**Kick-off: small six-axis industrial arm**

Our customers are machine shops that load their own lathes and mills. They run the arm two shifts a day and pay for its repairs, so a stopped arm costs them twice. We expect to build 300 a year. The works cost should stay under €8,000 without the control cabinet.

What it must do:

- Carry 4 kg, gripper and workpiece together.
- Reach at least 550 mm from the base axis to the wrist centre, and turn at least 150° each way on its base.
- Turn every joint at 250°/s or faster.
- Pass between machine doors: facing forward, no more than 230 mm wide anywhere.
- Weigh no more than 30 kg, so that two people can lift it onto a bench.

What it must fit:

- Bench plates with four M10 holes on a 160 mm square.
- Grippers made for ISO 9409-1-31.5-4-M5.
- A separate cabinet with the drives and controller, on 230 V single phase, drawing 1 kW.

Conditions and upkeep:

- It stands indoors, in oil mist and fine swarf. It isn't hosed down.
- No cable may hang along the arm where a door or a workpiece can catch it. The gripper needs 24 V and signals close to the wrist.
- If the power fails, the arm must hold its load where it is. It must still know its position after a long shutdown.
- A shop fitter must be able to change any motor on site with hand tools.

Processes, suppliers and the inner layout are open. Please bring the layout, the load on each joint and a list of open risks to the first review.

## Design

**What the load asks of the joints**

1. **The worst case is the arm stretched out level.** Links of 275 and 290 mm, with a 25 mm elbow offset and the shoulder 42 mm ahead of the base axis, reach 42 + 275 + 291 = 608 mm to the wrist centre. The tool face is 75 mm further. The payload alone loads the shoulder (J2) with 4 × 9.81 × 0.64 = 25 N m. With the arm's own weight I estimate 62 N m. Two-shift work means that this must stay under the rated torque, not just the peak.

2. **Strain wave reducers, sized joint by joint.** At J2 a size 20 unit carries 34 N m at 80:1, which is too little. Size 25 carries 63 N m at 80:1 and 67 N m at 100:1, so I take 100:1. A ratio of 160:1 would turn at only 5,000 × 6 / 160 = 188°/s.

| Axis | Needed, N m | Rated / peak, N m | Speed, °/s |
|---|---|---|---|
| J1 | acceleration only | 63 / 137 | 375 |
| J2 | 62 (estimate) | 67 / 157 | 300 |
| J3 | 24 (estimate) | 34 / 74 | 375 |
| J4 | 3, wrist bent square | 18 / 43 | 450 |
| J5 | 3 | 7.8 / 23 | 450 |
| J6 | 2, load 50 mm off axis | 5.4 / 18 | 720 |

   J1 has to swing about 3.8 kg m² (estimate): 137 / 3.8 = 36 rad/s², or full speed in about 0.2 s.

3. **Motors of 400, 400, 200, 100, 50 and 50 W.** Lifting 62 N m at 250°/s takes 62 × 4.36 / 0.7 = 386 W at J2. Every motor has a brake. That of J2 holds 1.3 × 100 = 130 N m.

**Keeping the shoulder between the doors**

4. **The shoulder motor lies across the arm and drives by a 1:1 toothed belt.** A J2 motor in line with its reducer would start 60 mm from the middle and end at 174 mm, on one side alone. Folded back beside the reducer it stays inside covers 100 mm from the middle. J3 and J5 follow the same rule. J1 and J4 have belts too, which leaves their axes free for cables. The 5M belts are 9 mm wide and pull at most 4.4 / 0.0255 = 173 N. Slots in the motor plates set their tension.

5. **Forked joints, with reducers on one side and cables on the other.** A one-sided shoulder would be narrower, but its harness would have to pass through the reducer. That calls for a dearer hollow unit at J2 and J3. In a fork, the far cheek holds a plain reducer. The near cheek holds a 6810 bearing on a stub with a 42 mm bore for the cables. The near cheeks of turret and upper arm are separate, so that the next link slides in sideways.

6. **The J2 and J3 stubs float by 0.4 mm until they are tightened.** Two bolted castings can't put bearing and reducer on one line cheaply. The bearing centres the stub, and then its four screws hold it.

7. **J6 sits in the wrist with its own motor.** A drive passed through J5 would add shafts and gears. The price is a wrist tail about 60 mm long, which needs a deep fork.

**Leading cables through turning joints**

8. **The arm's own cables run inside.** Twelve leads cross J1 through a 24 mm tube, and six cross J4 through a 15 mm tube. Both tubes stand still in the moving link, inside a spinning hollow shaft. J1 and J4 therefore get hollow reducers.

9. **Loose coils take the twist.** Each lead is clamped on both sides of a joint and left free between. At J4 about 0.68 m is free (estimate): 190° / 0.68 m = 280° a metre, on cable rated for 360.

10. **One connector at the base, an 8-pole socket on the forearm.** Two lithium cells on the connector lid keep the encoders' turn counts. Each has its own diode, so one can be changed while the other works.

**Stopping a runaway**

11. **J1 meets a plain 14 mm steel pin at 171.4°.** At full speed and load it bends, and is then renewed. This spares the castings. J3 runs onto polyurethane buffers. J2 has a sleeved M10 screw. J4 to J6 rely on the controller.

**Housings at 300 a year**

12. **Fifteen sand castings in A356, machined at the seats.** Fifteen die-casting tools are too much for 300 arms a year to pay back within the cost aim. Milling the base from solid would start from 0.2 × 0.262 × 0.18 m, a 25 kg block, for a drum with a 5 mm wall. Sand casting asks for 1.2° of draft, walls of mostly 4 to 5 mm in the housings and about 3 mm in the covers, and 2 mm of stock on machined faces.

13. **Seals for oil mist.** Nitrile gaskets lie under all covers, lip seals close J1 and the nose, and each reducer input has its own seal.

**Making**

- Housings and covers: A356, sand cast, milled, painted.
- Stubs, cable tubes, pulleys, wrist motor flange and nose ring: 6061-T6, turned.
- J2 and J3 input shafts: 42CrMo4, turned, hardened under the seal, ground.
- Tool flange: C45, turned, ground, blackened. Stop pin: C45, turned, zinc plated.
- Motor plates, connector lid and harness clamps: steel sheet, laser cut; the clamps are bent too.
- Bottom plate and elbow hatch: 5052 sheet, laser cut. Gaskets: nitrile sheet, laser cut. J3 buffers: polyurethane sheet, milled. Battery board: FR4.
- Bought: motors, reducers, bearings, belts, seals, connectors, cable and screws.

**Assembly and service**

1. Press seals, support bearings, tubes and dowels into each bare casting, so that none of this force passes through a reducer.
2. Build the reducers of J1 to J4 into the links that they move.
3. Set the turret on the base, then add upper arm, elbow and forearm, each with its belt drive.
4. Close the turret's near cheek before the elbow goes on, and the upper arm's once the J4 drive is in. Tighten each stub last.
5. Fit the wrist, the J5 unit with its belt drive, the J6 drive and, last, the wrist stub.
6. Thread the harness from the base, lay the coils with each joint at mid-range, plug in and clamp.
7. Close the covers, line up the zero marks and store the encoder values.

The J2, J3 and J5 belts lie under the far covers. The J4 belt is fitted through the elbow's rear opening and can be checked at the hatch below it. J1's is reached from below.

**Check against the brief**

- Payload 4 kg: to be confirmed once the links and the added brakes are weighed. By estimate, J2 has only 5 N m of rated torque in hand without those brakes. A load centred 50 mm beyond the tool face asks 64 of its 67 N m.
- Reach 550 mm: met, 608 mm.
- Base turn ±150°: met, ±170°. Beyond 125° the upper arm may lean forward only 124° instead of 141°, because of the connector box.
- Speed 250°/s: met by ratio, J2 being slowest at 300°/s; to be timed under load, with the 1 kW cap on.
- Width 230 mm: 201 mm over the turret covers as drawn. To be checked again with the brakes on the J2 and J3 inputs, which may add no more than the 29 mm left.
- Mass 30 kg: 25 kg estimated without the input brakes, to be weighed with them.
- Bench and gripper interfaces: met, with four 11 mm holes for M10 on a 160 mm square, and four M5 threads on a 31.5 mm circle.
- 230 V, 1 kW: to be tested on a real cycle; the motors add up to 1.2 kW. The controller caps the cabinet's draw at 1 kW, which may slow some moves.
- Two shifts: not shown; the life of reducers, belts and bearings has to be worked out for a real cycle. Oil mist and swarf: to be tested.
- No outside cables: met up to the forearm socket, missed beyond it, where the gripper's own lead runs outside for about 240 mm to the tool face. The user lines must go on through the J5 stub to an outlet on the wrist body, where room has to be worked out. Only J6 is then crossed outside: will the buyer accept a short sleeved loop there, which can't follow J6 through its full ±360°, or pay for a hollow J6? 24 V near the wrist: met, 165 mm behind its centre. The first harness must be cycled over the full ranges of J3, J4 and J5, where friction may concentrate the twist.
- Holding the load: met by the brakes while every belt is whole (at J2, 130 N m against 64), missed when one breaks, since those of J1 to J5 act through the belts and the joint is let go. J2 to J5 carry weight and need a power-off brake on the reducer's input, with a sensor that drops it when the belt fails. It would also hold the arm while a motor is out, but the added weight must fit within the 3 N m that J2 has left with a load 50 mm beyond the tool face, and J4's brake needs more room than the 20 mm between its axis and its motor. Position after shutdown: met for about 16 months without power, 2 × 1.2 Ah / 0.2 mA = 12,000 h.
- Motor change on site: met, as socket screws hold every motor, and its pulley or wave generator slides off a keyed shaft. Before a motor or belt of J2 to J5 comes off, the fitter props the links beyond it, as nothing else then holds them. For J1 the arm must come off the bench, and for J6 the reducer must be opened and greased again. Pressed bearings and seals still need a press, and a new harness is a long job.
- Cost €8,000: not costed; parts and labour have to be added up for 300 a year before release. Sand castings, plain reducers at J2 and J3, and shared motor and reducer sizes serve it.

Open weak spots: the J2 stop bears the drive's peak torque, but not a runaway at full speed, after which the upper arm lands on the turret. J2 needs a stop with buffers like J3's, sized for that runaway. They will cost several degrees at each end of its range, as the arm lands only 2 to 3° beyond it. The first castings are X-rayed at the elbow's near bearing ring and the forearm's near wrist boss.

The model that follows doesn't yet have the input brakes with their sensors, the outlet on the wrist or the buffers of J2, and the arm isn't released without them.

design.py (build123d, millimetres) builds the pieces and their assembly, and ends with product, the parts list, where each made piece names the folder of its shop programs. Its other words: bodies: what moves as one, the first standing still; joins: how the copies of a body hold; joints: a tree, each at 0 in the pose drawn; flexible: thin and springy; couples: gears, screws, belts and cables; cables: drawn only; order: each copy with the way it comes from, and how far; show: about six seconds of the product at work; stands: false if it is held, hung or bolted down; mounted: what a wall, door or bench holds; yearly: how many are made in a year; spec: the ratings, loads, sizes and flows of such a product; drives: what moves each axis; tools: tool points with their payload; tolerances: datums, sizes and fits that matter, by piece. Part 1 of 5:

FILE: design.py
"""The far side (+y) carries reducers and belts, the near side bearings and cables."""

import math
from collections import namedtuple
from functools import cache

from build123d import *


# ---------------------------------------------------------------- axes and pose
J2_X, J2_Z = 42, 340
UPPER_ARM = 275
ELBOW_OFFSET, FOREARM = 25, 290
FLANGE = 75
LEAN, PITCH = 26, 30.5  # upper arm back from upright, forearm above level

# ---------------------------------------------------------------- foundry and fasteners
DRAFT = math.tan(math.radians(1.2))
STOCK = 2  # on machined faces. The castings are drawn with sharp inside corners, which the pattern maker fillets to R3
WALL, COVER_WALL, RELIEVED_WALL = 4.5, 3.4, 2.6
LEAD_IN = 0.5
EDGE_BREAK = 0.3  # round the housings' machined faces; the programs cut it, and it isn't drawn
GASKET = 0.5
THREAD = {3: 0.5, 4: 0.7, 5: 0.8, 6: 1, 8: 1.25, 10: 1.5, 12: 1}  # pitches; M12 is the fine thread of the user socket
TAP_DRILL = {3: 2.5, 4: 3.3, 5: 4.2, 6: 5, 8: 6.8, 10: 8.5, 12: 11}
CLEAR = {3: 3.4, 4: 4.5, 5: 5.5}
HEAD = {3: 5.5, 4: 7, 5: 8.5, 6: 10, 8: 13, 10: 16}
COVER_LUG = {3: 2.5, 4: 3.5}  # metal under the covers' screws
NOTCH = {3: 6.6, 4: 8.6, 5: 10}  # counterbores
NOTCH_RUN = 8  # of the covers' notches
MARK, MARK_RUN = 3.2, 4  # each axis has a zero mark on both sides of its seam; a pin of 3 lies in the two when they are in line
J3_MARK_RUN = 7.4  # at J3 the pin, 8 long, is laid in the upper arm's mark and slid into a hole in the elbow's side
DOWEL, DOWEL_LENGTH = 5, 12
HUB_DOWEL, HUB_DOWEL_LENGTH, HUB_DOWEL_OUT = 3, 8, 3.5  # clocks the outputs of J5 and J6 and shares their torque

# ---------------------------------------------------------------- ranges and stops
# Ranges count from the pose as drawn, and are the controller's. Beyond 125 of J1, over the connector box, it ends J2 at 150, and it keeps the forearm off the base. They are estimates
RANGES = {1: (-170, 170), 2: (LEAN - 79, LEAN + 141), 3: (PITCH - LEAN - 190, PITCH - LEAN + 51), 4: (-190, 190), 5: (-120, 120), 6: (-360, 360)}
# J1: the turret's lug meets a pin of normalised steel at 171.4. A runaway at full speed, reach and load (82 J) bends it by 20 degrees at 10 to 12 kN, and it is drawn and renewed; the lug bears 18 kN.
STOP_PIN, STOP_PIN_SEAT = 14, 30  # its diameter, and how deep it is pressed into the base
# J2 and J3: the head of a class 12.9 screw stands under the axis on the near cheek, and runs in a groove of the moving link. It is met 0.6 degrees beyond each end of the range
STOPS, STOP_PLAY = {2: (10, 49), 3: (8, 43)}, 0.5  # screw and radius
# That of J2 has a hard sleeve, which bears the drive's peak torque at 22 MPa. Under a harder blow the upper arm lands on the turret, 2 to 3 degrees beyond the range.
Sleeve = namedtuple("Sleeve", "on d length shore")
SLEEVES, SLEEVE_GRIP = {"J1 stop collar": Sleeve(STOP_PIN, 26, 17, "90 Shore A"), "J1 stop sleeve": Sleeve(STOP_PIN, 18, 8, "90 Shore A"), "J2 stop sleeve": Sleeve(HEAD[10], 20, 10, "70 Shore D")}, 0.4
# That of J3 runs onto a buffer of 70 Shore D polyurethane in each end of its groove, which takes a runaway (17 J) in 8.5 mm at 3.5 kN.
BUFFER_W, BUFFER_T, BUFFER_L, BUFFER_ROOM, BUFFER_GRIP = 12, 8, 29, 15, 0.1  # the groove's width leaves room to bulge
STOP_GROOVES = {2: (SLEEVES["J2 stop sleeve"].d + 2 * STOP_PLAY, 9.5, 0), 3: (BUFFER_ROOM, BUFFER_T, BUFFER_L + STOP_PLAY)}  # width, depth, run beyond the range
GROOVE_FLOOR = 3.5

# ---------------------------------------------------------------- bought units
# The motors are ordered with short keyed shafts that have a shoulder for the pulley. Teeth, balls, rollers and windings are left out
Reducer = namedtuple("Reducer", "d length ring outer_pcd spline_d inner_pcd cup screw bore")
SIZE_25 = Reducer(110, 37, 17, 102, 85, 77, 63, 4, 11)
SIZE_20 = Reducer(90, 33.5, 14, 84, 70, 62, 51, 3, 9)
SIZE_17 = Reducer(80, 32.5, 14, 74, 60, 54, 43, 3, 8)
Motor = namedtuple("Motor", "frame length flange pilot pcd shaft shaft_length brake encoder")
MOTOR_400 = Motor(60, 114, 6, 50, 70, 14, 24, 30, 22)
MOTOR_200 = Motor(60, 97, 6, 50, 70, 14, 24, 30, 22)
MOTOR_100 = Motor(40, 97, 5, 30, 46, 8, 16, 28, 17)
MOTOR_50 = Motor(40, 87, 5, 30, 46, 8, 16, 26, 17)
MOTOR_PILOT, COLLAR = 3, 3  # the pilot's length; how much wider a shaft is at its shoulder
SOCKET, SOCKET_H, SOCKET_PITCH = 7, 5, 13  # the keyed sockets on the motors
PLUG_W, PLUG_H, PLUG_REACH, PLUG_LEVEL = 11, 10, 9, 6.5  # their plugs; where the lead leaves them
Bearing = namedtuple("Bearing", "bore d width")
B684, B698, B6800, B6903, B6805, B6807, B6810, B6706 = (Bearing(*b) for b in ((4, 9, 4), (8, 19, 6), (10, 19, 5), (17, 30, 7), (25, 37, 7), (35, 47, 7), (50, 65, 7), (30, 37, 4)))
# Each input shaft leaves the grease through its front bearing and a lip seal behind that.
FRONT_BEARINGS = {1: B6807, 2: B6903, 3: B6903, 4: B6805}
REAR_BEARINGS = FRONT_BEARINGS | {2: B6800, 3: B698}  # the wave generators of J2 and J3 lie between their shaft's collar and this bearing's inner ring
INPUT_SEALS = {1: Bearing(35, 42, 4), 2: Bearing(17, 25, 3), 3: Bearing(17, 25, 3), 4: Bearing(25, 32, 4)}
SEAL_GAP, SEAL_STOP, SEAL_BOSS = 0.5, 1, 9  # between bearing and seal; the rim that the seal stops on; how much wider its boss is
SEAL_WALL = {n: FRONT_BEARINGS[n].width + SEAL_GAP + seal.width + SEAL_STOP for n, seal in INPUT_SEALS.items()}
# The wrist's two reducers are flat cup sets of size 17, 12.5 long with their boss, in housings to order that keep the toothed ring at its full 60 or more round the cam. The boss lies in the hub, inside a crossed roller bearing.
CUP_R, CUP_LENGTH, CUP_WALL, CAM_W, CROSSED_ROLLER = 21.5, 10.5, 0.7, 5, Bearing(30, 41, 5)
Pulley = namedtuple("Pulley", "pitch teeth tip groove depth tip_r width flange flange_d back screw belt")
PULLEY_5M = Pulley(5, 32, 49.8, 3.1, 2.16, 0.48, 10.8, 1.2, 57, 1.7, 4, 9)  # HTD 5M
PULLEY_3M = Pulley(3, 36, 33.6, 1.8, 1.28, 0.3, 7.5, 1, 38, 1.2, 3, 6)  # HTD 3M
FLANK = 7  # of the grooves, a side
CLAMP_WALL, CLAMP_LENGTH, SLIT, PINCH_SEAT = 6, 10, 1.2, 5.5  # the hollow pulleys' clamp hubs; from the slit's middle to the screw's head
SPLINE_WALL = 9  # under the screws of each circular spline
PLATE, SLOT_TRAVEL = 4, 3  # motor plates
# A bearing's turning ring is pressed, and its standing ring slides: the input bearings sit on k5 journals and slide into H7 seats, the support bearings are pressed into their links and slide on g6 stubs.
JOURNAL_GRIP, JOURNAL_PLAY = 0.008, 0.01  # on the diameter
END_PLAY = 0.3  # between an input shaft's rear bearing and the floor of its seat
TUBE_FLANGE, SHOULDER = {1: 2, 4: 7}, 2  # the cable tubes' pressed flanges; the shoulders behind the bearings
GRIP, PLAY = 0.02, 0.03  # on the diameter of a press fit, and off that of a spigot
SADDLE_T, SADDLE_W, HARNESS_CLAMP = 1, 10, (28, 12, 44)  # inside width, height, screws apart
SQUEEZE = 0.3  # how far a sleeve or a spring clip is pressed
P_CLIP_D, P_CLIP_W, P_CLIP_T, P_CLIP_TAB = {"base": 16, "elbow": 12, "forearm": 10, "fork": 8}, 12, 2, 8  # DIN 3016-1; the screw stands P_CLIP_TAB outside the bundle
TRUNK_Y, P_CLIP_X, LEAD_D = 46.5, -27, 4
SLIM_D, SLIM_LENGTH, SLIM_NOSE, SLIM_SOCKET_D, SLIM_CLIP_H = 9.5, 18, (7, 7), 10, 8  # the round push-pull plugs of J5 and J6, which pass the J4 tube beside four leads
CELL_D, CELL_L, CELL_X, CELL_Z = 14.5, 25, 10, 100  # IEC ER14250
CLIP_T, CLIP_H = 0.4, 10.5
BOARD, BOARD_HOLES, BOARD_Z, STANDOFF = (72, 28, 1.6), (64, 20), 133, 10
LID_EARTH, BASE_EARTH, TERMINAL_T, TOOTHED_T = (-34, 92), (-148, -46, 82), 0.8, 0.5

# ---------------------------------------------------------------- base
FOOT_X, FOOT_Y, FOOT_CORNER_Y, FOOT_H = 96, 99, 87, 20
FOOT_PAD_X, FOOT_PAD_Y, FOOT_RELIEF = 53, 49, 2.5
FOOT_BOLT, FOOT_BOLT_D, FOOT_SPOT = 80, 11, 21  # M10 on a square of 160, and the seats of their washers
FOOT_PINS, FOOT_PIN_D = [(64, 86), (-64, -86)], 6  # for a round and a diamond pin in the bench
EAR_X, EAR_H, EAR_HOLE_X, EAR_HOLE_Z = 38, 27, 26, 12
DRUM_R, DRUM_FOOT_R, BASE_H, DRUM_WALL, DECK = 100, 96, 180, 5, 6
BOX_X, BOX_Y, BOX_Z0, BOX_Z1, BOX_BEVEL_Y, BOX_BEVEL_Z = -162, 60, 16, 161, 48, 141
BOX_BLEND, POST_X, POST_Z, POST_FOOT = 16, -114, 163, 31
LID_T, LID_SCREWS = 4, [(s * y, z) for y, z in ((54, 22), (54, 100), (54, 133), (42, 155)) for s in (-1, 1)]
SOCKET_Z, SOCKET_BODY, SOCKET_COLLAR, SOCKET_FLANGE, SOCKET_HOLES, SOCKET_CUT = 63.5, (88, 39, 25), 16, (104, 56, 4), (92, 47), (78, 33)
BOTTOM_D, BOTTOM_T, BOTTOM_Z, BOTTOM_PCD = 185, 2, 5.5, 172
J1_FACE, J1_WELL_D, J1_WELL_Z, J1_SEAL_H = 151, 118, 165, 6
J1_CENTRES, J1_MOTOR_Z, J1_PULLEY_Z = 60, 120, 125
J1_POSTS = [(x, s * 40) for x in (-28, -46) for s in (-1, 1)]
J1_BORE, J1_TUBE, J1_TUBE_END = 29, (27, 24), 108
J1_MARK = 150  # round the drum
FEED_RIB, EAR_BOSS = 14, 17

# ---------------------------------------------------------------- turret; outlines are taut lines round circles (x, z, radius), hollow where the radius is negative
TURRET_Z, SKIRT_Z, CONE_R, CONE_Z = 182, 204, 64, 243
LUG_R, LUG_W, LUG_Z, LUG_ROOT, LUG_FLARE = 116, 16, 193, 24, 9
SHOULDER_R = 62.5
TURRET_PAD, TURRET_GAP, TURRET_WEB, TURRET_RIM, TURRET_ROUND, TURRET_FACE = 48.5, 53, 57.5, 66, 79, 100  # from the middle outward
TURRET_OUTLINE = [(-57, 170, 5), (58, 170, 5), (163, 228, -100), (J2_X, J2_Z, SHOULDER_R), (206, 212, 268)]
TURRET_FORK = [(-76, 285, 5), (9, 266, -14), (50, 275, 20), (92, 233, 5), (122, 233, 5), (122, 415, 5), (-76, 415, 5)]
TURRET_COVER_SCREWS = [(-68, 193), (68, 193), (79, 291), (76.5, 386), (-11, 364), (-41.5, 298)]
TURRET_CHEEK_SCREWS = [(-81.5, 194), (81.5, 194), (53, 238), (-46, 272)]
TURRET_DOWELS = [(54, 213), (-53, 213)]
TONGUE_X, TONGUE_Y, TONGUE_Z, SILL_Z = 38, -59, 197, 202  # the seat of the J1 reducer runs on into a pocket of the near cheek, which closes on a sill above it
TURRET_SADDLE, TURRET_EARTH = (23, 270, 17), (44, 225)  # x, z, lean; x, z
J2_FACE, J2_CENTRES, J2_BELT_ANGLE, J2_PULLEY_Y = 60, 112.5, 31, 74.5
J2_MOTOR = (J2_X - J2_CENTRES * math.sin(math.radians(J2_BELT_ANGLE)), J2_Z - J2_CENTRES * math.cos(math.radians(J2_BELT_ANGLE)))
J2_PLATE_SCREWS = [(43, 6), (43, -26), (-20, -39), (6, -39)]  # from the motor
STUB_PILOT, STUB_FLANGE, STUB_PCD, STUB_BORE, STUB_SEAT = 56, 76, 66, 42, 12.5
STUB_FLOAT = 0.4  # a stub is loose in its cheek: its bearing centres it on the reducer's axis, and then its screws are tightened

# ---------------------------------------------------------------- upper arm: z runs from J2 to J3, x forward
HUB_Y, NECK_SEAM, NECK_PAD = 47.5, 71, 38
ELBOW_R, ARM_BLEND_R, OVAL = 52.5, 70, (-18, 125, 48.5)
ARM_BOSS, ARM_GAP, ARM_WEB, ARM_RIM, ARM_FACE, ARM_ROUND = 51, 55, 59.5, 68, 96, 13
ARM_FRONT, ARM_TOP, ARM_BACK = (331, 147, -300), (0, UPPER_ARM, ELBOW_R), (332, 160, 400)
ARM_OUTLINE = [(0, 0, 61), (190.5, 124, -160), ARM_FRONT, ARM_TOP, ARM_BACK]
ARM_COVER_OUTLINE = [OVAL, ARM_FRONT, ARM_TOP, ARM_BACK]
ARM_FORK = [(-85, 168, 5), (-9, 146, -38), (44, 138, 5), (68, 138, 5), (68, 340, 5), (-85, 340, 5)]
ARM_COVER_SCREWS = [(-20, 82), (25, 127), (29.5, 194), (45, 261), (14, 320.5), (-45.5, 289), (-60, 207), (-61.5, 128)]
ARM_CHEEK_SCREWS = [(-56, 82), (28, 80), (21, 142), (-57, 163)]
ARM_DOWELS = [(-58, 103.5), (24, 103.5)]
ARM_SADDLE, ARM_EARTH = (-25, 183, -4), (14, 158)
ARM_RING_Y, LEDGE_Y, LEDGE_Z = STOP_GROOVES[2][1] + GROOVE_FLOOR - HUB_Y, -33, 78  # the wall under the J2 stop's groove; the ledge that the cheek's foot closes on
J3_FACE, J3_CENTRES, J3_BELT_ANGLE, J3_PULLEY_Y = 67, 145, 8, 79.5
J3_MOTOR = (-J3_CENTRES * math.sin(math.radians(J3_BELT_ANGLE)), UPPER_ARM - J3_CENTRES * math.cos(math.radians(J3_BELT_ANGLE)))
J3_PLATE_SCREWS = [(s * 15, z) for z in (-38, 40) for s in (-1, 1)]  # from the motor

# ---------------------------------------------------------------- elbow: x runs from J3 along the forearm
ELBOW_Y, ELBOW_BOSS, ELBOW_FRONT, EDGE_R = 49, 50, 89.5, 6
ELBOW_OUTLINE = [(-59, -42, 12), (28, -40, 14), (70.5, -33, -10), (110, -15, 8), (110, 65, 8), (-41, 68.5, 8), (40, -5, 117)]
BACK_TILT, BACK_PLANE = 9, 55  # the rear cover's seat
BACK_SCREWS = [(s * 41.5, up) for up in (61.5, -55) for s in (-1, 1)]
HATCH_AT, HATCH, HATCH_SCREWS, HATCH_OPENING, HATCH_T = (50.5, -17.5, -37), (50, 34), (42, 26), (30, 28), 1.5
J4_FACE, J4_CENTRES, J4_MOTOR_X, J4_PULLEY_X = 75, 40.5, 32, 39
J4_BORE, J4_TUBE, J4_TUBE_END = 19, (17, 15), 33
J4_POSTS, J4_POST_D = [(-28.5, -22), (-28.5, 12), (15, 60)], 10  # y, z
ELBOW_BUNDLE, ELBOW_EARTH = (-19, 33), (-31, 46)  # y, z
J4_MARK = (20, 48.5)  # y, z from the axis

# ---------------------------------------------------------------- forearm and wrist: x runs from the wrist centre toward the tool
ROOT, COVER_ROOT, CREASE = -200, -191, -143
NOSE_R = 36
FORK_BOSS, FORK_GAP, FORK_RIM, FORK_FACE, FORK_END, FORK_END_R = 30, 37, 44, 57, -73, 34
FOREARM_OUTLINE = [(-215, -39.5, 8), (-115, 252.5, 300), (0, 0, NOSE_R), (-115, -252.5, 300), (-215, 39.5, 8)]
FOREARM_SCREWS = [(32, 0), *[(x, s * z) for x, z in ((-185.5, 42.5), (-83, 41.5), (-17, 34)) for s in (-1, 1)]]
USER_SOCKET, USER_WALL = (-165, -10, 47.5), 6
FOREARM_BUNDLE, FORK_BUNDLE, FOREARM_EARTH_Z = (-144, -38, 33), (-64, -47, -24), -17
J6_SOCKET_X, J6_SOCKET_Z = -110, (-25.5, -36.5)  # power, signal
J5_CENTRES, J5_MOTOR_Y, J5_PULLEY_Y = 114, 37, 45
J5_PLATE_SCREWS = [(-28, 10), (28, -10)]  # from the motor
J5_D, J5_NECK, J5_PCD, J5_LEDGE, J5_SPIGOT, J5_HUB_PCD, J5_FACE = SIZE_17.spline_d, 47.6, SIZE_17.inner_pcd, 36, 14, 23, 25.5
FOREARM_COVER_SCREWS = {-1: FOREARM_SCREWS, 1: [(J5_PCD / 2, 0), *FOREARM_SCREWS[1:]]}  # the far cover's foremost goes into the J5 unit
J5_STUB_PILOT, J5_STUB_FLANGE, J5_STUB_PCD, J5_STUB_BORE, J5_STUB_SEAT = 36, 53, 45, 25, 40
WRIST_R, WRIST_Y, WRIST_NECK, NECK_END, WRIST_TAIL = 35, 29.5, 30, 25, (-59, 29, 25.5)
NOSE = (28, 39, 45, 53.5, 60, 68)  # machined nose begins; motor flange; reducer; nose ring; its face; its crown
NOSE_PCD, CROWN_D, NOSE_SPIGOT, NOSE_LIP = 63, 56, 54, (44, 1)
NOSE_LONG = [a + b for a in (90, 270) for b in (-36, -18, 18, 36)]
NOSE_SHORT = [a + b for a in (0, 180) for b in (-32, 0, 32)]
J6_MOTOR_X, J6_SHAFT, J6_BACK, J6_FACE, J6_BODY, J6_HUB_PCD, J6_DOWEL_PCD = 35.5, 15, 42, 63, 52, 13.5, 25
LEAD_CHANNEL, J6_GLAND, J6_TIE_X, TIE = 12, (9, 4.2, 12), -22, (4.6, 0.4)  # beside the J6 motor: where its leads leave it, and the tie that holds them
CORD, GROOVE, J6_O_RING = 1.5, (2.1, 1.15), 54  # all O-rings, and their grooves
TOOL_D, TOOL_PCD, TOOL_RECESS, TOOL_RECESS_DEPTH, TOOL_PIN = 40, 31.5, 20, 8, 5  # ISO 9409-1-31.5-4-M5

# ---------------------------------------------------------------- frames of the links
X, Y, Z = Vector(1, 0, 0), Vector(0, 1, 0), Vector(0, 0, 1)
ARM = Pos(J2_X, 0, J2_Z) * Rot(0, -LEAN, 0)
ELBOW = ARM * Pos(0, 0, UPPER_ARM) * Rot(0, LEAN - PITCH, 0)
WRIST = ELBOW * Pos(FOREARM, 0, ELBOW_OFFSET)
BACK = Plane(Vector(-BACK_PLANE, 0, 0).rotate(Axis.Y, BACK_TILT), x_dir=-Y, z_dir=(-X).rotate(Axis.Y, BACK_TILT))
HATCH_PLANE = Plane(HATCH_AT, x_dir=Y, z_dir=(1, 0, -1))
LID = Plane((BOX_X - GASKET - LID_T, 0, 0), x_dir=Y, z_dir=X).location  # on the connector lid's outer face, looking into the box


# ================================================================ ways of drawing
def facing(at, way):
    """A plane that looks along way; its x is the piece's x where it can be."""
    return Plane(at, x_dir=Y if abs(Vector(way).X) > 0.5 else X, z_dir=way)


def polar(r, angle):
    return r * math.cos(math.radians(angle)), r * math.sin(math.radians(angle))


def evenly(count, first=0):
    return [first + k * 360 / count for k in range(count)]


def circle_of(at, way, pcd, angles):
    return [facing(at, way).from_local_coords(polar(pcd / 2, a)) for a in angles]


def corners(w, h):
    return [(i * w / 2, j * h / 2) for i in (-1, 1) for j in (-1, 1)]


def on_side(y, points, about=(0, 0)):
    return [Vector(about[0] + x, y, about[1] + z) for x, z in points]


def taut(circles, y=0, grow=0):
    """The outline round circles, anticlockwise, across the arm at y."""
    circles = [(x, z, r + grow) for x, z, r in circles]
    after = circles[1:] + circles[:1]
    normals = [math.atan2(b[1] - a[1], b[0] - a[0]) - math.acos((a[2] - b[2]) / math.dist(a[:2], b[:2])) for a, b in zip(circles, after)]
    point = lambda c, a: Vector(c[0] + c[2] * math.cos(a), y, c[1] + c[2] * math.sin(a))
    edges = []
    for k, (this, that) in enumerate(zip(circles, after)):
        come, go = normals[k - 1], normals[k]
        sweep = (go - come) % math.tau if this[2] > 0 else -((come - go) % math.tau)
        edges += [Edge.make_three_point_arc(point(this, come), point(this, come + sweep / 2), point(this, go)), Edge.make_line(point(this, go), point(that, go))]
    return Wire(edges)


def oblong(x0, x1, z0, z1, r=5):
    return [(x0 + r, z0 + r, r), (x1 - r, z0 + r, r), (x1 - r, z1 - r, r), (x0 + r, z1 - r, r)]


def drafted(circles, y0, y1, true_at=0, grow=0, slope=DRAFT):
    """An outline drawn across the arm from y0 to y1. It has its size at true_at, and narrows away from the parting in the middle."""
    levels = [y0, 0, y1] if y0 * y1 < 0 else [y0, y1]
    return Solid.make_loft([taut(circles, y, grow - (abs(y) - abs(true_at)) * slope) for y in levels], ruled=True)


def hollow(circles, y0, y1, grow=0):
    """A pocket with its floor at y0, which widens toward its mouth at y1."""
    return Solid.make_loft([taut(circles, y0, grow), taut(circles, y1, grow + abs(y1 - y0) * 2 * DRAFT)], ruled=True)


def rod(at, way, d, length):
    return Solid.make_cylinder(d / 2, length, facing(at, way))


def boss(xz, d, top, root):
    """A round boss across the arm, d wide at its top and drafted toward its root."""
    return Solid.make_cone(d / 2, d / 2 + abs(root - top) * 2 * DRAFT, abs(root - top), facing((xz[0], top, xz[1]), Y * math.copysign(1, root - top)))


def block(x0, x1, y0, y1, z0, z1):
    (x0, x1), (y0, y1), (z0, z1) = sorted((x0, x1)), sorted((y0, y1)), sorted((z0, z1))
    return Solid.make_box(x1 - x0, y1 - y0, z1 - z0, Plane((x0, y0, z0)))


def slice_of(y0, y1):
    return block(-400, 400, y0, y1, -400, 500)


def turned(profile, plane=Plane.XY):
    """A profile of (radius, height), revolved about the plane's z."""
    return Solid.revolve(Face(Wire.make_polygon([(r, 0, z) for r, z in profile])), 360, Axis.Z).moved(plane.location)


def join(*solids):
    add(list(solids))


def take(*solids):
    add(list(solids), mode=Mode.SUBTRACT)


def keep(solid):
    add(solid, mode=Mode.INTERSECT)


# ================================================================ machined features; way looks out of the metal
Cut = namedtuple("Cut", "kind way points d depth over more", defaults=(0, 0, 0, None))


def faced(at, way, islands=()):
    """All above a plane goes, but for islands: (centre, width, height, corner radius)."""
    return Cut("face", Vector(way), [Vector(at)], over=STOCK, more=islands)


def pocketed(at, way, w, h, r, over=STOCK):
    return Cut("pocket", Vector(way), [Vector(at)], over=over, more=(w, h, r))


def bored(at, way, d, depth, fit=True):
    """A seat with its lead-in, or a plain bore."""
    return Cut("seat" if fit else "bore", Vector(way), [Vector(at)], d, depth)


def sunk(points, way, d, over=STOCK, island=None):
    """Counterbores and spot faces, given by their floors; island is the diameter of a boss that stays in the middle."""
    return Cut("bore", Vector(way), [Vector(p) for p in points], d, 0, over, island)


def spotted(points, way, d):
    """Spot faces beside a high wall, which a long flat drill cuts."""
    return Cut("spot", Vector(way), [Vector(p) for p in points], d, 0, STOCK)


def grooved(centre, way, width, depth, radius, angles):
    """A groove along an arc, given by the centre of its floor."""
    return Cut("groove", Vector(way), [Vector(centre)], width, 0, depth, (radius, *angles))


def notched(points, way, d, over, outline):
    """Counterbores that are open toward the nearest edge of an outline."""
    rim = taut(outline, points[0].Y) if outline else None
    return Cut("notch", Vector(way), points, d, 0, over, [((rim.closest_points(p)[0] - p) if rim else X * p.X).normalized() for p in points])


def drilled(points, way, d, depth):
    return Cut("drill", Vector(way), [Vector(p) for p in points], d, depth)


def countersunk(points, way, d):
    return Cut("countersink", Vector(way), [Vector(p) for p in points], d)


def tapped(points, way, size, depth, through=False):
    return Cut("tap", Vector(way), [Vector(p) for p in points], size, depth, more=through)


def reamed(points, way, d, depth):
    return Cut("ream", Vector(way), [Vector(p) for p in points], d, depth)


def drill_depth(cut):
    """How deep the drill's full diameter goes."""
    if cut.kind == "tap":
        return cut.depth + (2 * THREAD[cut.d] + 0.5 if cut.more else 2 * THREAD[cut.d])
    return cut.depth + (0.8 if cut.kind == "ream" else 0.5)


def drill_size(cut):
    return {"tap": TAP_DRILL.get(cut.d), "ream": round(cut.d - 0.2, 1) if cut.d < 13 else cut.d - 0.25, "drill": cut.d}[cut.kind]


def slab(plane, w, h, r, height):
    with BuildSketch(plane) as shape:
        Circle(r) if 2 * r >= w == h else SlotOverall(w, h) if 2 * r >= h else RectangleRounded(w, h, r)
    return Solid.extrude(shape.sketch.face(), plane.z_dir * height)


def removed(cut, at):
    """The metal that a feature takes at one of its points."""
    plane, r = facing(at, cut.way), cut.d / 2
    if cut.kind == "face":
        everything = slab(plane, 900, 900, 1, 60)
        return everything.cut(*[slab(facing(Vector(c), cut.way), w, h, radius, 60) for c, w, h, radius in cut.more]) if cut.more else everything
    if cut.kind == "pocket":
        return slab(plane, *cut.more, cut.over + 1)
    if cut.kind == "notch":
        out = cut.more[cut.points.index(at)]
        return slab(Plane(at + out * NOTCH_RUN / 2, x_dir=out, z_dir=cut.way), cut.d + NOTCH_RUN, cut.d, r, cut.over + 1)
    if cut.kind == "seat":
        return turned([(0, 0), (r + LEAD_IN, 0), (r, -LEAD_IN), (r, -cut.depth), (0, -cut.depth)], plane)
    if cut.kind == "groove":
        radius, first, last = cut.more
        with BuildSketch(plane) as groove_:
            SlotArc(Edge.make_circle(radius, start_angle=0, end_angle=last - first), cut.d, rotation=first)
        return Solid.extrude(groove_.sketch.face(), cut.way * (cut.over + 1))
    if cut.kind == "bore" and cut.more:
        return turned([(cut.more / 2, 0), (r, 0), (r, cut.over + 1), (cut.more / 2, cut.over + 1)], plane)
    if cut.kind in ("bore", "spot"):
        return rod(at - cut.way * cut.depth, cut.way, cut.d, cut.depth + cut.over + (cut.over > 0))
    if cut.kind == "countersink":
        return turned([(0, 0), (r, 0), (0, -r)], plane)
    core, deep = drill_size(cut) / 2, drill_depth(cut)
    tip = [(core, -deep), (0, -deep - core * math.tan(math.radians(31)))]
    if cut.kind == "drill":
        return turned([(0, 0), (r, 0), *tip], plane)
    full = cut.depth + (2 * THREAD[cut.d] if cut.kind == "tap" and cut.more else 0)
    mouth = [(r + 0.3, 0), (r, -0.3)] if cut.kind == "ream" else [(r, 0)]
    return turned([(0, 0), *mouth, (r, -full), (core, -full), *tip], plane)


def machine(cuts):
    for cut in cuts:
        take(*[removed(cut, at) for at in cut.points])


RING_ANGLES = evenly(12, 15)
J4_SPLINE_ANGLES = [a + b for a in (90, 270) for b in (-45, -22.5, 22.5, 45)]
STUB_ANGLES = evenly(4, 45)


def spline_seat(n, at, way, unit, depth):
    """The seats of a circular spline, of the input shaft's front bearing and of its seal, all bored from the gear's side. way looks toward the pulley."""
    at, bearing, seal = Vector(at), FRONT_BEARINGS[n], INPUT_SEALS[n]
    return [bored(at - way * depth, -way, unit.spline_d, depth),
            bored(at, -way, bearing.d, bearing.width),
            bored(at + way * bearing.width, -way, seal.d, SEAL_GAP + seal.width),
            bored(at + way * (SEAL_WALL[n] - SEAL_STOP), -way, seal.d - 3, SEAL_STOP + STOCK + 0.5, fit=False)]


def spline_screws(n, at, way, unit, d):
    """The face under the screws of a circular spline, d across, round the seal's boss."""
    seat = Vector(at) + way * SPLINE_WALL
    return [sunk([seat], way, d, SEAL_WALL[n] - SPLINE_WALL + STOCK, INPUT_SEALS[n].d + SEAL_BOSS),
            drilled(circle_of(seat, way, unit.inner_pcd, RING_ANGLES), way, CLEAR[unit.screw], SPLINE_WALL)]


def spline_boss(n, xz, face, unit, root):
    """The cast bosses behind the circular spline of J2 or J3."""
    return [boss(xz, unit.spline_d + 2 * unit.screw + 5, face + SPLINE_WALL + STOCK, root), boss(xz, INPUT_SEALS[n].d + SEAL_BOSS + 2 * STOCK, face + SEAL_WALL[n] + STOCK, root)]


def ring_seat(at, way, unit, depth, wall):
    """The seat of a reducer's outer ring, with its floor at at, on a wall that its screws go through."""
    at = Vector(at)
    return [bored(at + way * depth, way, unit.d, depth),
            tapped(circle_of(at, way, unit.outer_pcd, RING_ANGLES), way, unit.screw, wall, through=True)]


def rear_seat(at, way, bearing, flange=0):
    """The seat of an input shaft's rear bearing; behind it a relief, or the seat of a cable tube's flange."""
    depth = bearing.width if flange else bearing.width + END_PLAY
    behind_it = Vector(at) - way * depth
    return [bored(at, way, bearing.d, depth),
            bored(behind_it, way, bearing.d - 2 * SHOULDER, flange + 0.4) if flange else bored(behind_it, way, bearing.d - 5, 0.7, fit=False)]


def stub_seat(xz, inner):
    """The seat of a support stub in a near cheek whose boss ends at inner."""
    seat = (xz[0], -inner - STUB_SEAT, xz[1])
    return [sunk([seat], -Y, STUB_FLANGE + 3, 7),
            bored(seat, -Y, STUB_PILOT, STUB_SEAT + STOCK + 0.5),
            tapped(circle_of(seat, -Y, STUB_PCD, STUB_ANGLES), -Y, 4, 8.5)]


def stop_place(n, axis):
    return axis[0], axis[1] - STOPS[n][1]


def stop_boss(n, axis, inner):
    """In the pocket of a near cheek whose boss ends at inner."""
    return boss(stop_place(n, axis), 2 * STOPS[n][0] + 2, -inner - STUB_SEAT, -inner - STOCK)


def stop_hole(n, axis, inner):
    return tapped(on_side(-inner, [stop_place(n, axis)]), Y, STOPS[n][0], STUB_SEAT, through=True)


def stop_angles(n, turn, beyond):
    """Where the stop stands, so far beyond each end of the range, on a link that as drawn is turned forward by turn from the one before."""
    return [270 + turn + end + s * math.degrees(beyond / STOPS[n][1]) for s, end in zip((-1, 1), RANGES[n])]


def stop_groove(n, face, turn):
    """In the near face of a moving link."""
    width, depth, beyond = STOP_GROOVES[n]
    return grooved((0, depth - face, 0), -Y, width, depth, STOPS[n][1], stop_angles(n, turn, beyond))


def dowel_seats(y, dowels):
    """A reamed hole and a slot along the line between the two, so that the dowels' spacing is free."""
    hole, slot = on_side(y, dowels)
    d, depth = DOWEL + PLAY, DOWEL_LENGTH / 2 + 0.5
    return [reamed([hole], Y, d, depth), pocketed(slot - Y * depth, Y, d + 1, d, d / 2, depth)]


def saddle_holes(saddle, y):
    x, z, lean = saddle
    return on_side(y, [polar(s * HARNESS_CLAMP[2] / 2, -lean) for s in (-1, 1)], (x, z))


def saddle_pad(saddle, top, root):
    return hollow([(p.X, p.Z, 6) for p in saddle_holes(saddle, 0)], top, root)


def clip_seat(link, bundle, along, way):
    """Where the screw of a P-clip stands: a plane on its seat, with x along the harness and z looking out of the metal."""
    r = P_CLIP_D[link] / 2
    return Plane(Plane(bundle, x_dir=along, z_dir=way).from_local_coords((0, -r - P_CLIP_TAB, -r - P_CLIP_T)), x_dir=along, z_dir=way)


# ================================================================ base
@cache
def base_skin():
    lean = BOX_Y * DRAFT
    with BuildPart() as skin:
        join(turned([(0, 10), (DRUM_FOOT_R - 0.3, 10), (DRUM_R, BASE_H), (DRUM_R, BASE_H + 6), (0, BASE_H + 6)]))
        with BuildSketch(Plane.YZ.offset(BOX_X - 6)) as box:  # connector box
            half = [(BOX_Y, BOX_Z0), (BOX_Y, BOX_BEVEL_Z), (BOX_BEVEL_Y, BOX_Z1)]
            Polygon((0, BOX_Z0 - lean), *half, (0, BOX_Z1 + lean), *[(-y, z) for y, z in half[::-1]], align=None)
            fillet([v for v in box.vertices() if abs(v.X) > 1], 4)
        extrude(amount=-BOX_X - 40)
        for s in (-1, 1):  # blends of the box's sides into the drum
            levels = []
            for z in (FOOT_H - 2, BOX_BEVEL_Z - 2):
                r = DRUM_FOOT_R + (DRUM_R - DRUM_FOOT_R) * (z - FOOT_H) / (BASE_H - FOOT_H) - 0.2
                centre = Vector(-math.sqrt((r + BOX_BLEND) ** 2 - (BOX_Y + BOX_BLEND - 0.2) ** 2), s * (BOX_Y + BOX_BLEND - 0.2), 0)
                a, b = centre - Y * s * BOX_BLEND, centre * (r / (r + BOX_BLEND))
                arc = Edge.make_three_point_arc(a, centre + ((a + b) / 2 - centre).normalized() * BOX_BLEND, b)
                levels.append(Wire([arc, *Wire.make_polygon([b, (b.X, a.Y - 2 * s, 0), a], close=False).edges()]).moved(Pos(0, 0, z)))
            join(Solid.make_loft(levels, ruled=True))
        with BuildSketch(Plane.XY.offset(-6)):  # foot
            half = [(FOOT_X + FOOT_CORNER_Y * DRAFT, 0), (FOOT_X, FOOT_CORNER_Y), (FOOT_PAD_X, FOOT_Y)]
            half += [(-x, y) for x, y in half[:0:-1]]
            Polygon(*half, *[(-x, -y) for x, y in half], align=None)
        foot = extrude(amount=40, mode=Mode.PRIVATE)
        join(foot & drafted(oblong(-120, 120, -20, FOOT_H), -FOOT_Y - 1, FOOT_Y + 1, FOOT_Y))
        join(drafted([(-EAR_X - 4, 14, 3), (EAR_X + 4, 14, 3), (EAR_X - 3, EAR_H - 4, 4), (3 - EAR_X, EAR_H - 4, 4)], -FOOT_Y, FOOT_Y, FOOT_Y))
        join(turned([(0, BOX_Z1 - 2), (POST_FOOT / 2, BOX_Z1 - 2), (POST_FOOT / 2, POST_Z), (POST_FOOT / 2 - 2, POST_Z + STOCK - 0.4), (0, POST_Z + STOCK)], Plane((POST_X, 0, 0))))  # foot of the J1 stop
        keep(drafted(oblong(BOX_X - STOCK + 0.5, 130, -STOCK + 0.5, BASE_H + STOCK - 0.5, 3), -FOOT_Y - 2, FOOT_Y + 2, 80))
    return skin.part


BOTTOM_ANGLES = evenly(6, 30)  # none under the motor
BASE_CLIP = clip_seat("base", (P_CLIP_X, TRUNK_Y, SOCKET_Z), X, -Z)


@cache
def base_void():
    inner, hub = DRUM_FOOT_R - DRUM_WALL, J1_FACE - SPLINE_WALL - STOCK
    well, spline = J1_WELL_D / 2 - 1.5 - STOCK, SIZE_25.spline_d / 2 - STOCK
    bore, nose, nose_r = B6807.bore / 2, J1_FACE - SEAL_WALL[1] - STOCK, (INPUT_SEALS[1].d + SEAL_BOSS) / 2 + STOCK
    with BuildPart() as void:
        join(turned([(0, -30), (inner - 2, -30), (inner - 2, 12), (inner, FOOT_H), (DRUM_R - DRUM_WALL, BASE_H - DECK - 4), (DRUM_R - DRUM_WALL - 4, BASE_H - DECK),
                     (well + 11.5, BASE_H - DECK), (well + 8.5, J1_WELL_Z - 5), (spline + 10, J1_WELL_Z - 6), (spline + 7, J1_FACE), (spline + 6, hub), (nose_r + 1, hub), (nose_r, nose), (bore, nose),
                     (bore, J1_FACE + STOCK), (spline, J1_FACE + STOCK), (spline, J1_WELL_Z + STOCK), (well, J1_WELL_Z + STOCK), (well, BASE_H + 30), (0, BASE_H + 30)]))
        with BuildSketch(Plane.YZ.offset(BOX_X - 30)) as box:
            half = [(BOX_Y - WALL, BOX_Z0 + WALL), (BOX_Y - WALL, BOX_BEVEL_Z - 1), (BOX_BEVEL_Y - 2.5, BOX_Z1 - WALL)]
            Polygon(*half, *[(-y, z) for y, z in half[::-1]], align=None)
            fillet(box.vertices(), 4)
        extrude(amount=-BOX_X + 30 - 68)
        take(*[rod((BOX_X - STOCK - 2, y, z), X, 11, 18) for y, z in LID_SCREWS])
        take(*[rod((*polar(BOTTOM_PCD / 2 + 1, a), BOTTOM_Z - STOCK), Z, 13, 16) for a in BOTTOM_ANGLES])
        take(*[Solid.make_cone(5.5, 6.5, 42 if x > -30 else 55, Plane((x, y, J1_MOTOR_Z + PLATE - STOCK))) for x, y in J1_POSTS])  # posts of the motor plate
        take(*[rod((x, s * FOOT_Y, EAR_HOLE_Z), -s * Y, 16, EAR_BOSS) for x in (-EAR_HOLE_X, EAR_HOLE_X) for s in (-1, 1)])
        take(rod((POST_X, 0, BOX_Z1 - 2), -Z, POST_FOOT, STOP_PIN_SEAT + 2), block(POST_X - 4, POST_X + 4, -BOX_Y, BOX_Y, POST_Z - STOP_PIN_SEAT, BOX_Z1))  # seat of the stop pin, on a rib across the box
        with BuildSketch(Plane.XZ) as rib:  # under the deck: the J1 seat is fed through it from the gate, and stiffened
            Polygon((spline + 3, hub), (well, hub), (inner, BASE_H - DECK - 4), (inner, BASE_H), (well + 3, BASE_H), (well + 3, J1_WELL_Z), (spline + 3, J1_WELL_Z), align=None)
        extrude(amount=FEED_RIB / 2, both=True, mode=Mode.SUBTRACT)
        x, y, z = BASE_CLIP.origin
        take(rod((x, y, z - STOCK), Z, 12, 16), block(x - 3, x + 3, y, DRUM_R, z + 1, z + 14))  # lug for the harness
        x, y, z = BASE_EARTH
        take(rod((x - STOCK, y, z), X, 13, 15), block(x + 1, x + 13, -BOX_Y, y, z - 3, z + 3))  # earth boss
    return void.part


BASE_CUTS = [
    faced((0, 0, 0), -Z),
    pocketed((0, 0, FOOT_RELIEF), -Z, 2 * FOOT_PAD_X, 2 * FOOT_Y + 30, 10.5, FOOT_RELIEF),
    pocketed((0, 0, FOOT_RELIEF), -Z, 2 * FOOT_X + 30, 2 * FOOT_PAD_Y, 10.5, FOOT_RELIEF),
    sunk([(0, 0, BOTTOM_Z)], -Z, BOTTOM_D + 1, BOTTOM_Z),
    sunk([(0, 0, J1_FACE - SEAL_WALL[1])], -Z, INPUT_SEALS[1].d + SEAL_BOSS + 3 * STOCK),
    *spline_screws(1, (0, 0, J1_FACE), -Z, SIZE_25, SIZE_25.spline_d + 0.4),
    sunk([(x, y, J1_MOTOR_Z + PLATE) for x, y in J1_POSTS], -Z, 16),
    tapped([(x, y, J1_MOTOR_Z + PLATE) for x, y in J1_POSTS], -Z, 4, 9),
    sunk([BASE_CLIP.origin], -Z, 16),
    tapped([BASE_CLIP.origin], -Z, 4, 9),
    tapped([(*polar(BOTTOM_PCD / 2, a), BOTTOM_Z) for a in BOTTOM_ANGLES], -Z, 4, 8),
    drilled([(x, y, 0) for x, y in corners(2 * FOOT_BOLT, 2 * FOOT_BOLT)], -Z, FOOT_BOLT_D, FOOT_H + 1),
    reamed([(x, y, 0) for x, y in FOOT_PINS], -Z, FOOT_PIN_D, 8),
    faced((0, 0, BASE_H), Z),
    spotted([(x, y, FOOT_H - 1.5) for x, y in corners(2 * FOOT_BOLT, 2 * FOOT_BOLT)], Z, FOOT_SPOT),
    sunk([(*polar(DRUM_R, J1_MARK), BASE_H - MARK_RUN)], Z, MARK, MARK_RUN),
    bored((0, 0, BASE_H), Z, J1_WELL_D, J1_SEAL_H - 1.5),
    bored((0, 0, BASE_H - J1_SEAL_H + 1.5), Z, J1_WELL_D - 3, BASE_H - J1_SEAL_H + 1.5 - J1_WELL_Z, fit=False),
    *spline_seat(1, (0, 0, J1_FACE), -Z, SIZE_25, J1_WELL_Z - J1_FACE),
    spotted([(POST_X, 0, POST_Z)], Z, SLEEVES["J1 stop collar"].d + 0.5),
    reamed([(POST_X, 0, POST_Z)], Z, STOP_PIN, STOP_PIN_SEAT),
    drilled([(POST_X, 0, POST_Z)], Z, 6, STOP_PIN_SEAT + 7),  # lets the air out as the pin goes in
    faced((BOX_X, 0, 0), -X),
    tapped([(BOX_X, y, z) for y, z in LID_SCREWS], -X, 4, 9),
    sunk([BASE_EARTH], -X, 16),
    tapped([BASE_EARTH], -X, 4, 8),
    *[tapped([(x, s * FOOT_Y, EAR_HOLE_Z) for x in (-EAR_HOLE_X, EAR_HOLE_X)], s * Y, 8, 10) for s in (-1, 1)],
]


def make_base():
    with BuildPart() as base:
        join(base_skin())
        take(base_void())
        machine(BASE_CUTS)
    return base.part


# ================================================================ turret
J1_RING = J1_FACE + SIZE_25.length
J2_AXIS = (J2_X, J2_Z)


def skirt(inset=0):
    return turned([(0, TURRET_Z - 8), (DRUM_R - inset, TURRET_Z - 8), (DRUM_R - inset, SKIRT_Z - inset / 2), (CONE_R - 8 - inset, CONE_Z + 8.5 - inset / 2), (0, CONE_Z + 8.5 - inset / 2)])


def cheek_pocket(outline, s, web, rim, screws, bosses, floor, ceiling=500):
    """The pocket in the outer face of a cheek on side s: inside the rim, round the cover's lugs and other bosses."""
    with BuildPart() as pocket:
        join(hollow(outline, s * web, s * (rim + 6), -8))
        keep(hollow(oblong(-200, 200, floor, ceiling), s * web, s * (rim + 6)))
        take(*[boss(p, 11, s * (rim + 7), s * (web - 1)) for p in screws])
        take(*bosses)
    return pocket.part


def turret_outer(y0, y1):
    with BuildPart() as outer:
        join(drafted(TURRET_OUTLINE, y0, y1, TURRET_RIM), skirt() & slice_of(y0, y1))
        keep(drafted(oblong(-130, 130, TURRET_Z - STOCK + 0.5, 420), y0 - 1, y1 + 1, TURRET_RIM))
    return outer.part


def turret_fork(s):
    """The gap between the cheeks, with the boss of the cheek on side s."""
    with BuildPart() as fork:
        join(drafted(TURRET_FORK, -TURRET_GAP, TURRET_GAP, slope=0))
        take(rod((J2_X, s * (TURRET_PAD - STOCK), J2_Z), s * Y, 2 * SHOULDER_R - 1, 10))
    return fork.part


POCKET_OUTLINE = [(-50, 182, 12), (51, 182, 12), *TURRET_OUTLINE[2:]]

@cache
def turret_skin():
    rim, x, z = TURRET_RIM + STOCK, *J2_MOTOR
    with BuildPart() as skin:
        join(turret_outer(-rim, rim))
        with BuildSketch(Plane.XY.offset(TURRET_Z - 5)):  # J1 stop lug, flared at its root
            half = [(DRUM_R - 8, LUG_ROOT / 2), (DRUM_R - 1, LUG_ROOT / 2), (DRUM_R - 1 + LUG_FLARE, LUG_W / 2), (LUG_R + 1, LUG_W / 2)]
            Polygon(*[(x_, -y) for x_, y in half], *half[::-1], align=None)
        lug = extrude(amount=25, mode=Mode.PRIVATE)
        join(lug & drafted([(DRUM_R - 6, TURRET_Z, 2), (LUG_R - 2, TURRET_Z, 2), (LUG_R - 3, LUG_Z - 3, 3), (DRUM_R - 6, LUG_Z + 1, 2)], -LUG_ROOT, LUG_ROOT))
        pad = hollow(oblong(x - 37, x + 50, z - 50, z + 36, 9), rim + 7, TURRET_WEB - 1)
        corner = hollow(oblong(J2_X + 24, J2_X + 70, z + 10, J2_Z), rim + 7, TURRET_WEB - 1)  # no thin sand between the boss and the rim
        take(cheek_pocket(POCKET_OUTLINE, 1, TURRET_WEB, rim, TURRET_COVER_SCREWS, [boss(J2_AXIS, 112, rim + 7, TURRET_WEB - 1), pad, corner], z + 20, J2_Z - 16))
        join(*spline_boss(2, J2_AXIS, J2_FACE, SIZE_25, TURRET_RIM))
    return skin.part


@cache
def turret_void():
    near, (x, z) = -TURRET_PAD - STOCK, J2_MOTOR
    with BuildPart() as void:
        join(drafted(POCKET_OUTLINE, near - 1, TURRET_WEB, TURRET_RIM, -WALL), skirt(WALL + 1) & slice_of(near + 10, -near - 4))
        keep(block(-200, 200, -200, 200, TURRET_Z + 5, 300))
        take(drafted(TURRET_FORK, -80, 80, 0, WALL - 0.5, 0))
        take(*[boss(p, 12, near - 2, near + 17) for p in TURRET_CHEEK_SCREWS + TURRET_DOWELS])
        join(drafted(oblong(x - 32, x + 35, z - 32, z + 32, 6), TURRET_GAP + WALL - 1, 90, slope=0))  # window for the J2 motor
        join(slice_of(-120, near), turret_fork(1))
        take(turned([(0, 170), (SIZE_25.d / 2 + 5, 170), (SIZE_25.d / 2 + 5, TONGUE_Z), (29, TONGUE_Z), (26, TONGUE_Z + 2.6), (0, TONGUE_Z + 2.6)]) & slice_of(near, 100))
        take(block(-TONGUE_X - STOCK, TONGUE_X + STOCK, near, TONGUE_Y - STOCK, 170, TONGUE_Z + STOCK), block(-TONGUE_X - 8, TONGUE_X + 8, near, -TURRET_PAD + WALL, 170, SILL_Z))
        join(block(-20, 20, -35, 0, J1_RING + B6807.width + TUBE_FLANGE[1] + 0.4, SILL_Z))  # way for the harness under the J2 motor
        join(rod((0, 0, 150), Z, SIZE_25.d - 2 * STOCK, J1_RING - STOCK - 150), rod((0, 0, 150), Z, B6807.bore, 52))
        join(rod((J2_X, 0, J2_Z), Y, SIZE_25.spline_d - 2 * STOCK, J2_FACE - STOCK), rod((J2_X, 0, J2_Z), Y, B6903.bore + 1, 100))
    return void.part


TURRET_CUTS = [
    faced((0, 0, TURRET_Z), -Z),
    *ring_seat((0, 0, J1_RING), -Z, SIZE_25, J1_RING - TURRET_Z, TONGUE_Z - J1_RING),
    *rear_seat((0, 0, J1_RING), -Z, B6807, TUBE_FLANGE[1]),
    sunk([(*polar(DRUM_R, J1_MARK), TURRET_Z + MARK_RUN)], -Z, MARK, MARK_RUN),
    faced((0, TONGUE_Y, 0), -Y),
    faced((0, -TURRET_PAD, 0), -Y, [((0, -TURRET_PAD, TONGUE_Z - 20), 2 * TONGUE_X, 40, 4)]),
    sunk([(J2_X, TURRET_PAD, J2_Z)], -Y, 2 * SHOULDER_R + 2),
    tapped(on_side(-TURRET_PAD, TURRET_CHEEK_SCREWS), -Y, 5, 10.5),
    reamed(on_side(-TURRET_PAD, TURRET_DOWELS), -Y, DOWEL - GRIP, DOWEL_LENGTH / 2),
    faced((0, J2_FACE + SEAL_WALL[2], 0), Y),
    *spline_screws(2, (J2_X, J2_FACE, J2_Z), Y, SIZE_25, SIZE_25.spline_d + 13),
    faced((0, TURRET_RIM, 0), Y, [((J2_X, TURRET_RIM, J2_Z), 94, 94, 47)]),
    *spline_seat(2, (J2_X, J2_FACE, J2_Z), Y, SIZE_25, J2_FACE - TURRET_PAD),
    tapped(on_side(TURRET_RIM, TURRET_COVER_SCREWS), Y, 4, 7.5),
    sunk([(J2_X + SHOULDER_R, TURRET_PAD + MARK_RUN, J2_Z)], -Y, MARK, MARK_RUN),
    tapped(on_side(TURRET_RIM, J2_PLATE_SCREWS, J2_MOTOR), Y, 4, TURRET_RIM - TURRET_WEB, through=True),
]


def make_turret():
    with BuildPart() as turret:
        join(turret_skin())
        take(turret_void())
        machine(TURRET_CUTS)
    return turret.part


CHEEK_SEAT = 4.5  # metal under the cheeks' screws. Each cheek closes on a machined land all round the motor's space, with flange sealant


@cache
def turret_cheek_skin():
    rim, pad = TURRET_RIM + STOCK, TURRET_PAD - STOCK
    with BuildPart() as skin:
        join(turret_outer(-rim, -pad))
        bosses = [boss(J2_AXIS, STUB_FLANGE + 1, -TURRET_PAD - STUB_SEAT - STOCK, 1 - TURRET_WEB), saddle_pad(TURRET_SADDLE, -rim - 7, 1 - TURRET_WEB),
                  stop_boss(2, J2_AXIS, TURRET_PAD), boss(TURRET_EARTH, 11, -rim - 7, 1 - TURRET_WEB),
                  *[boss(p, 15, -rim - 7, 1 - TURRET_WEB) for p in TURRET_CHEEK_SCREWS[2:]]]
        take(cheek_pocket(POCKET_OUTLINE, -1, TURRET_WEB, rim, TURRET_COVER_SCREWS, bosses, TURRET_Z + 24))
    return skin.part


@cache
def turret_cheek_void():
    x, z = J2_MOTOR
    with BuildPart() as void:
        join(turret_fork(-1), slice_of(STOCK - TURRET_PAD, 0))
        join(drafted([*oblong(x - 22, TONGUE_X - STOCK, SILL_Z, z + 14, 8)[:3], (x + 8, z + 18, 8), (x - 10, z + 18, 8)], -90, -10, slope=0))  # window for the harness and the motor's plugs
        join(rod((J2_X, 0, J2_Z), -Y, STUB_PILOT - 2 * STOCK, 90))
    return void.part


TURRET_CHEEK_CUTS = [
    faced((0, -TURRET_PAD, 0), Y),
    pocketed((0, TONGUE_Y - 1, TONGUE_Z + 0.5 - 20), Y, 2 * TONGUE_X + 1, 40, 3.5, 1 - TONGUE_Y - TURRET_PAD),
    *dowel_seats(-TURRET_PAD, TURRET_DOWELS),
    stop_hole(2, J2_AXIS, TURRET_PAD),
    faced((0, -TURRET_RIM, 0), -Y),
    *stub_seat(J2_AXIS, TURRET_PAD),
    notched(on_side(-TURRET_PAD - CHEEK_SEAT, TURRET_CHEEK_SCREWS[:2]), -Y, NOTCH[5], TURRET_RIM - TURRET_PAD - CHEEK_SEAT, None),
    sunk(on_side(-TURRET_PAD - CHEEK_SEAT, TURRET_CHEEK_SCREWS[2:]), -Y, NOTCH[5], TURRET_RIM - TURRET_PAD - CHEEK_SEAT),
    drilled(on_side(-TURRET_PAD - CHEEK_SEAT, TURRET_CHEEK_SCREWS), -Y, CLEAR[5], CHEEK_SEAT),
    tapped(on_side(-TURRET_RIM, TURRET_COVER_SCREWS), -Y, 4, 7.5),
    tapped(saddle_holes(TURRET_SADDLE, -TURRET_RIM), -Y, 3, 8),
    tapped(on_side(-TURRET_RIM, [TURRET_EARTH]), -Y, 4, 8),
    faced((0, 0, TURRET_Z), -Z),
]


def make_turret_cheek():
    with BuildPart() as cheek:
        join(turret_cheek_skin())
        take(turret_cheek_void())
        machine(TURRET_CHEEK_CUTS)
    return cheek.part


# Stations round the turret cover, from the foot of its front edge to that of its back: the outline, the edge of the flat face, and how far the shoulder between them is the drum's.
COVER_STATIONS = [((63, 170), (5, 170), 1), ((63, 190), (5, 190), 1), ((63, 210), (6, 212), 1), ((63, 230), (12, 235), 0.9), ((66, 252), (25, 259), 0.65), ((74, 273), (44, 282), 0.4),
                  ((85, 291), (63, 299), 0.15), *[(tuple(a + b for a, b in zip(J2_AXIS, polar(SHOULDER_R, t))), tuple(a + b for a, b in zip(J2_AXIS, polar(43, t))), 0) for t in range(-30, 151, 20)],
                  ((-23, 351), (-5, 343), 0), ((-34, 331), (-15, 323), 0), ((-44, 308), (-23, 302), 0.05), ((-52, 285), (-26, 280), 0.25), ((-57.5, 260), (-22, 257), 0.55),
                  ((-61, 235), (-13, 234), 0.85), ((-62, 210), (-6, 211), 1), ((-62, 190), (-5, 190), 1), ((-62, 170), (-5, 170), 1)]


def turret_dome(s, wall):
    """The outside of a turret cover on side s, or its inside at wall."""
    def level(y, turn, lean):
        points = []
        for rim, flat, drum in COVER_STATIONS:
            rim, flat = Vector(rim[0], y, rim[1]), Vector(flat[0], y, flat[1])
            reach = (rim - flat).length - wall - lean
            points.append(flat + (rim - flat).normalized() * reach * ((1 - drum) * math.cos(turn) + drum * math.sqrt(1 - math.sin(turn))))
        return Wire([Edge.make_spline(points, parameters=list(range(len(points)))), Edge.make_line(points[-1], points[0])])

    start, shoulder = TURRET_RIM - STOCK - wall, TURRET_ROUND + 0.5 - wall / 3
    side = Solid.make_loft([level(s * start, 0, (start - TURRET_RIM) * DRAFT), level(s * shoulder, 0, (shoulder - TURRET_RIM) * DRAFT)], ruled=True)
    turns = [math.radians(t) for t in range(0, 91, 15)]
    crown = Solid.make_loft([level(s * (shoulder + (TURRET_FACE + 0.3 - wall - shoulder) * math.sin(t)), t, (shoulder - TURRET_RIM) * DRAFT + 0.6 * math.sin(t)) for t in turns])
    return side.fuse(crown)


@cache
def turret_cover_skin(s):
    with BuildPart() as skin:
        join(turret_dome(s, 0), (skirt() & slice_of(s * 60, s * 90)) - block(-59, 59, -200, 200, 0, 400))
        keep(drafted(oblong(-200, 200, TURRET_Z, 500), s * (TURRET_RIM + GASKET - STOCK), s * 110, TURRET_RIM))
    return skin.part


@cache
def turret_cover_void(s):
    with BuildPart() as void:
        join(turret_dome(s, COVER_WALL))
        keep(drafted(oblong(-200, 200, TURRET_Z + COVER_WALL + 0.3, 500), s * 50, s * 110, TURRET_RIM))
        take(*[boss(p, 14, s * 55, s * 99) for p in TURRET_COVER_SCREWS])
    return void.part


def cover_cuts(s, rim, face, screws, size, outline):
    seat = s * (rim + GASKET + COVER_LUG[size])
    return [faced((0, s * (rim + GASKET), 0), -s * Y),
            drilled(on_side(s * (rim + GASKET), screws), -s * Y, CLEAR[size], COVER_LUG[size]),
            notched(on_side(seat, screws), s * Y, NOTCH[size], face - abs(seat), outline)]


def pulley_room(s, face, axes, p):
    """Spot faces inside a far cover, so that the pulleys' gap doesn't hang on a cast face"""
    return [sunk(on_side(face - RELIEVED_WALL, axes), -Y, p.flange_d + 4)] if s > 0 else []


def turret_cover_cuts(s):
    face, holes, notches = cover_cuts(s, TURRET_RIM, TURRET_FACE - 2, TURRET_COVER_SCREWS, 4, TURRET_OUTLINE)
    return [face, holes, notches._replace(more=[-X, X, *notches.more[2:]])]  # the lowest two open through the skirt


@cache
def make_turret_cover(s):
    with BuildPart() as cover:
        join(turret_cover_skin(s))
        take(turret_cover_void(s))
        machine(turret_cover_cuts(s))
    return cover.part


# ================================================================ upper arm
J2_RING = J2_FACE - SIZE_25.length
J3_AXIS = (0, UPPER_ARM)


def arm_outer(y0, y1):
    """Neck and ovals between two levels."""
    x, z, r = OVAL
    with BuildPart() as neck:
        join(drafted(ARM_OUTLINE, -HUB_Y, HUB_Y, ARM_RIM))
        fillet([e for e in neck.edges() if abs(abs(e.center().Y) - HUB_Y) < 0.01], 4)
    with BuildPart() as oval:
        flare = [(r + 0.3, ARM_RIM + 12), (r + 0.8, HUB_Y + 9), (r + 1.5, HUB_Y + 5.5), (r + 3, HUB_Y + 2.5), (r + 5.2, HUB_Y), (r + 5.2, HUB_Y - 5)]
        join(turned([(0, ARM_RIM + 12), *flare, *[(a, -b) for a, b in flare[::-1]], (0, -ARM_RIM - 12)], facing((x, 0, z), Y)), block(-100, 100, -80, 80, z, 400))
        keep(drafted(ARM_OUTLINE, -ARM_RIM - STOCK, ARM_RIM + STOCK, ARM_RIM))
    return (neck.part + oval.part) & slice_of(y0, y1)


def arm_fork():
    with BuildPart() as fork:
        join(drafted(ARM_FORK, -ARM_GAP, ARM_GAP, slope=0))
        pad = [(0, ARM_BOSS - STOCK), (ELBOW_R - 0.5, ARM_BOSS - STOCK), (ELBOW_R - 0.5, ARM_BOSS + 0.5), (ARM_BLEND_R, ARM_GAP + 0.5), (0, ARM_GAP + 0.5)]  # blends into the cheek
        take(*[turned(pad, facing((0, 0, UPPER_ARM), s * Y)) for s in (-1, 1)])
    return fork.part
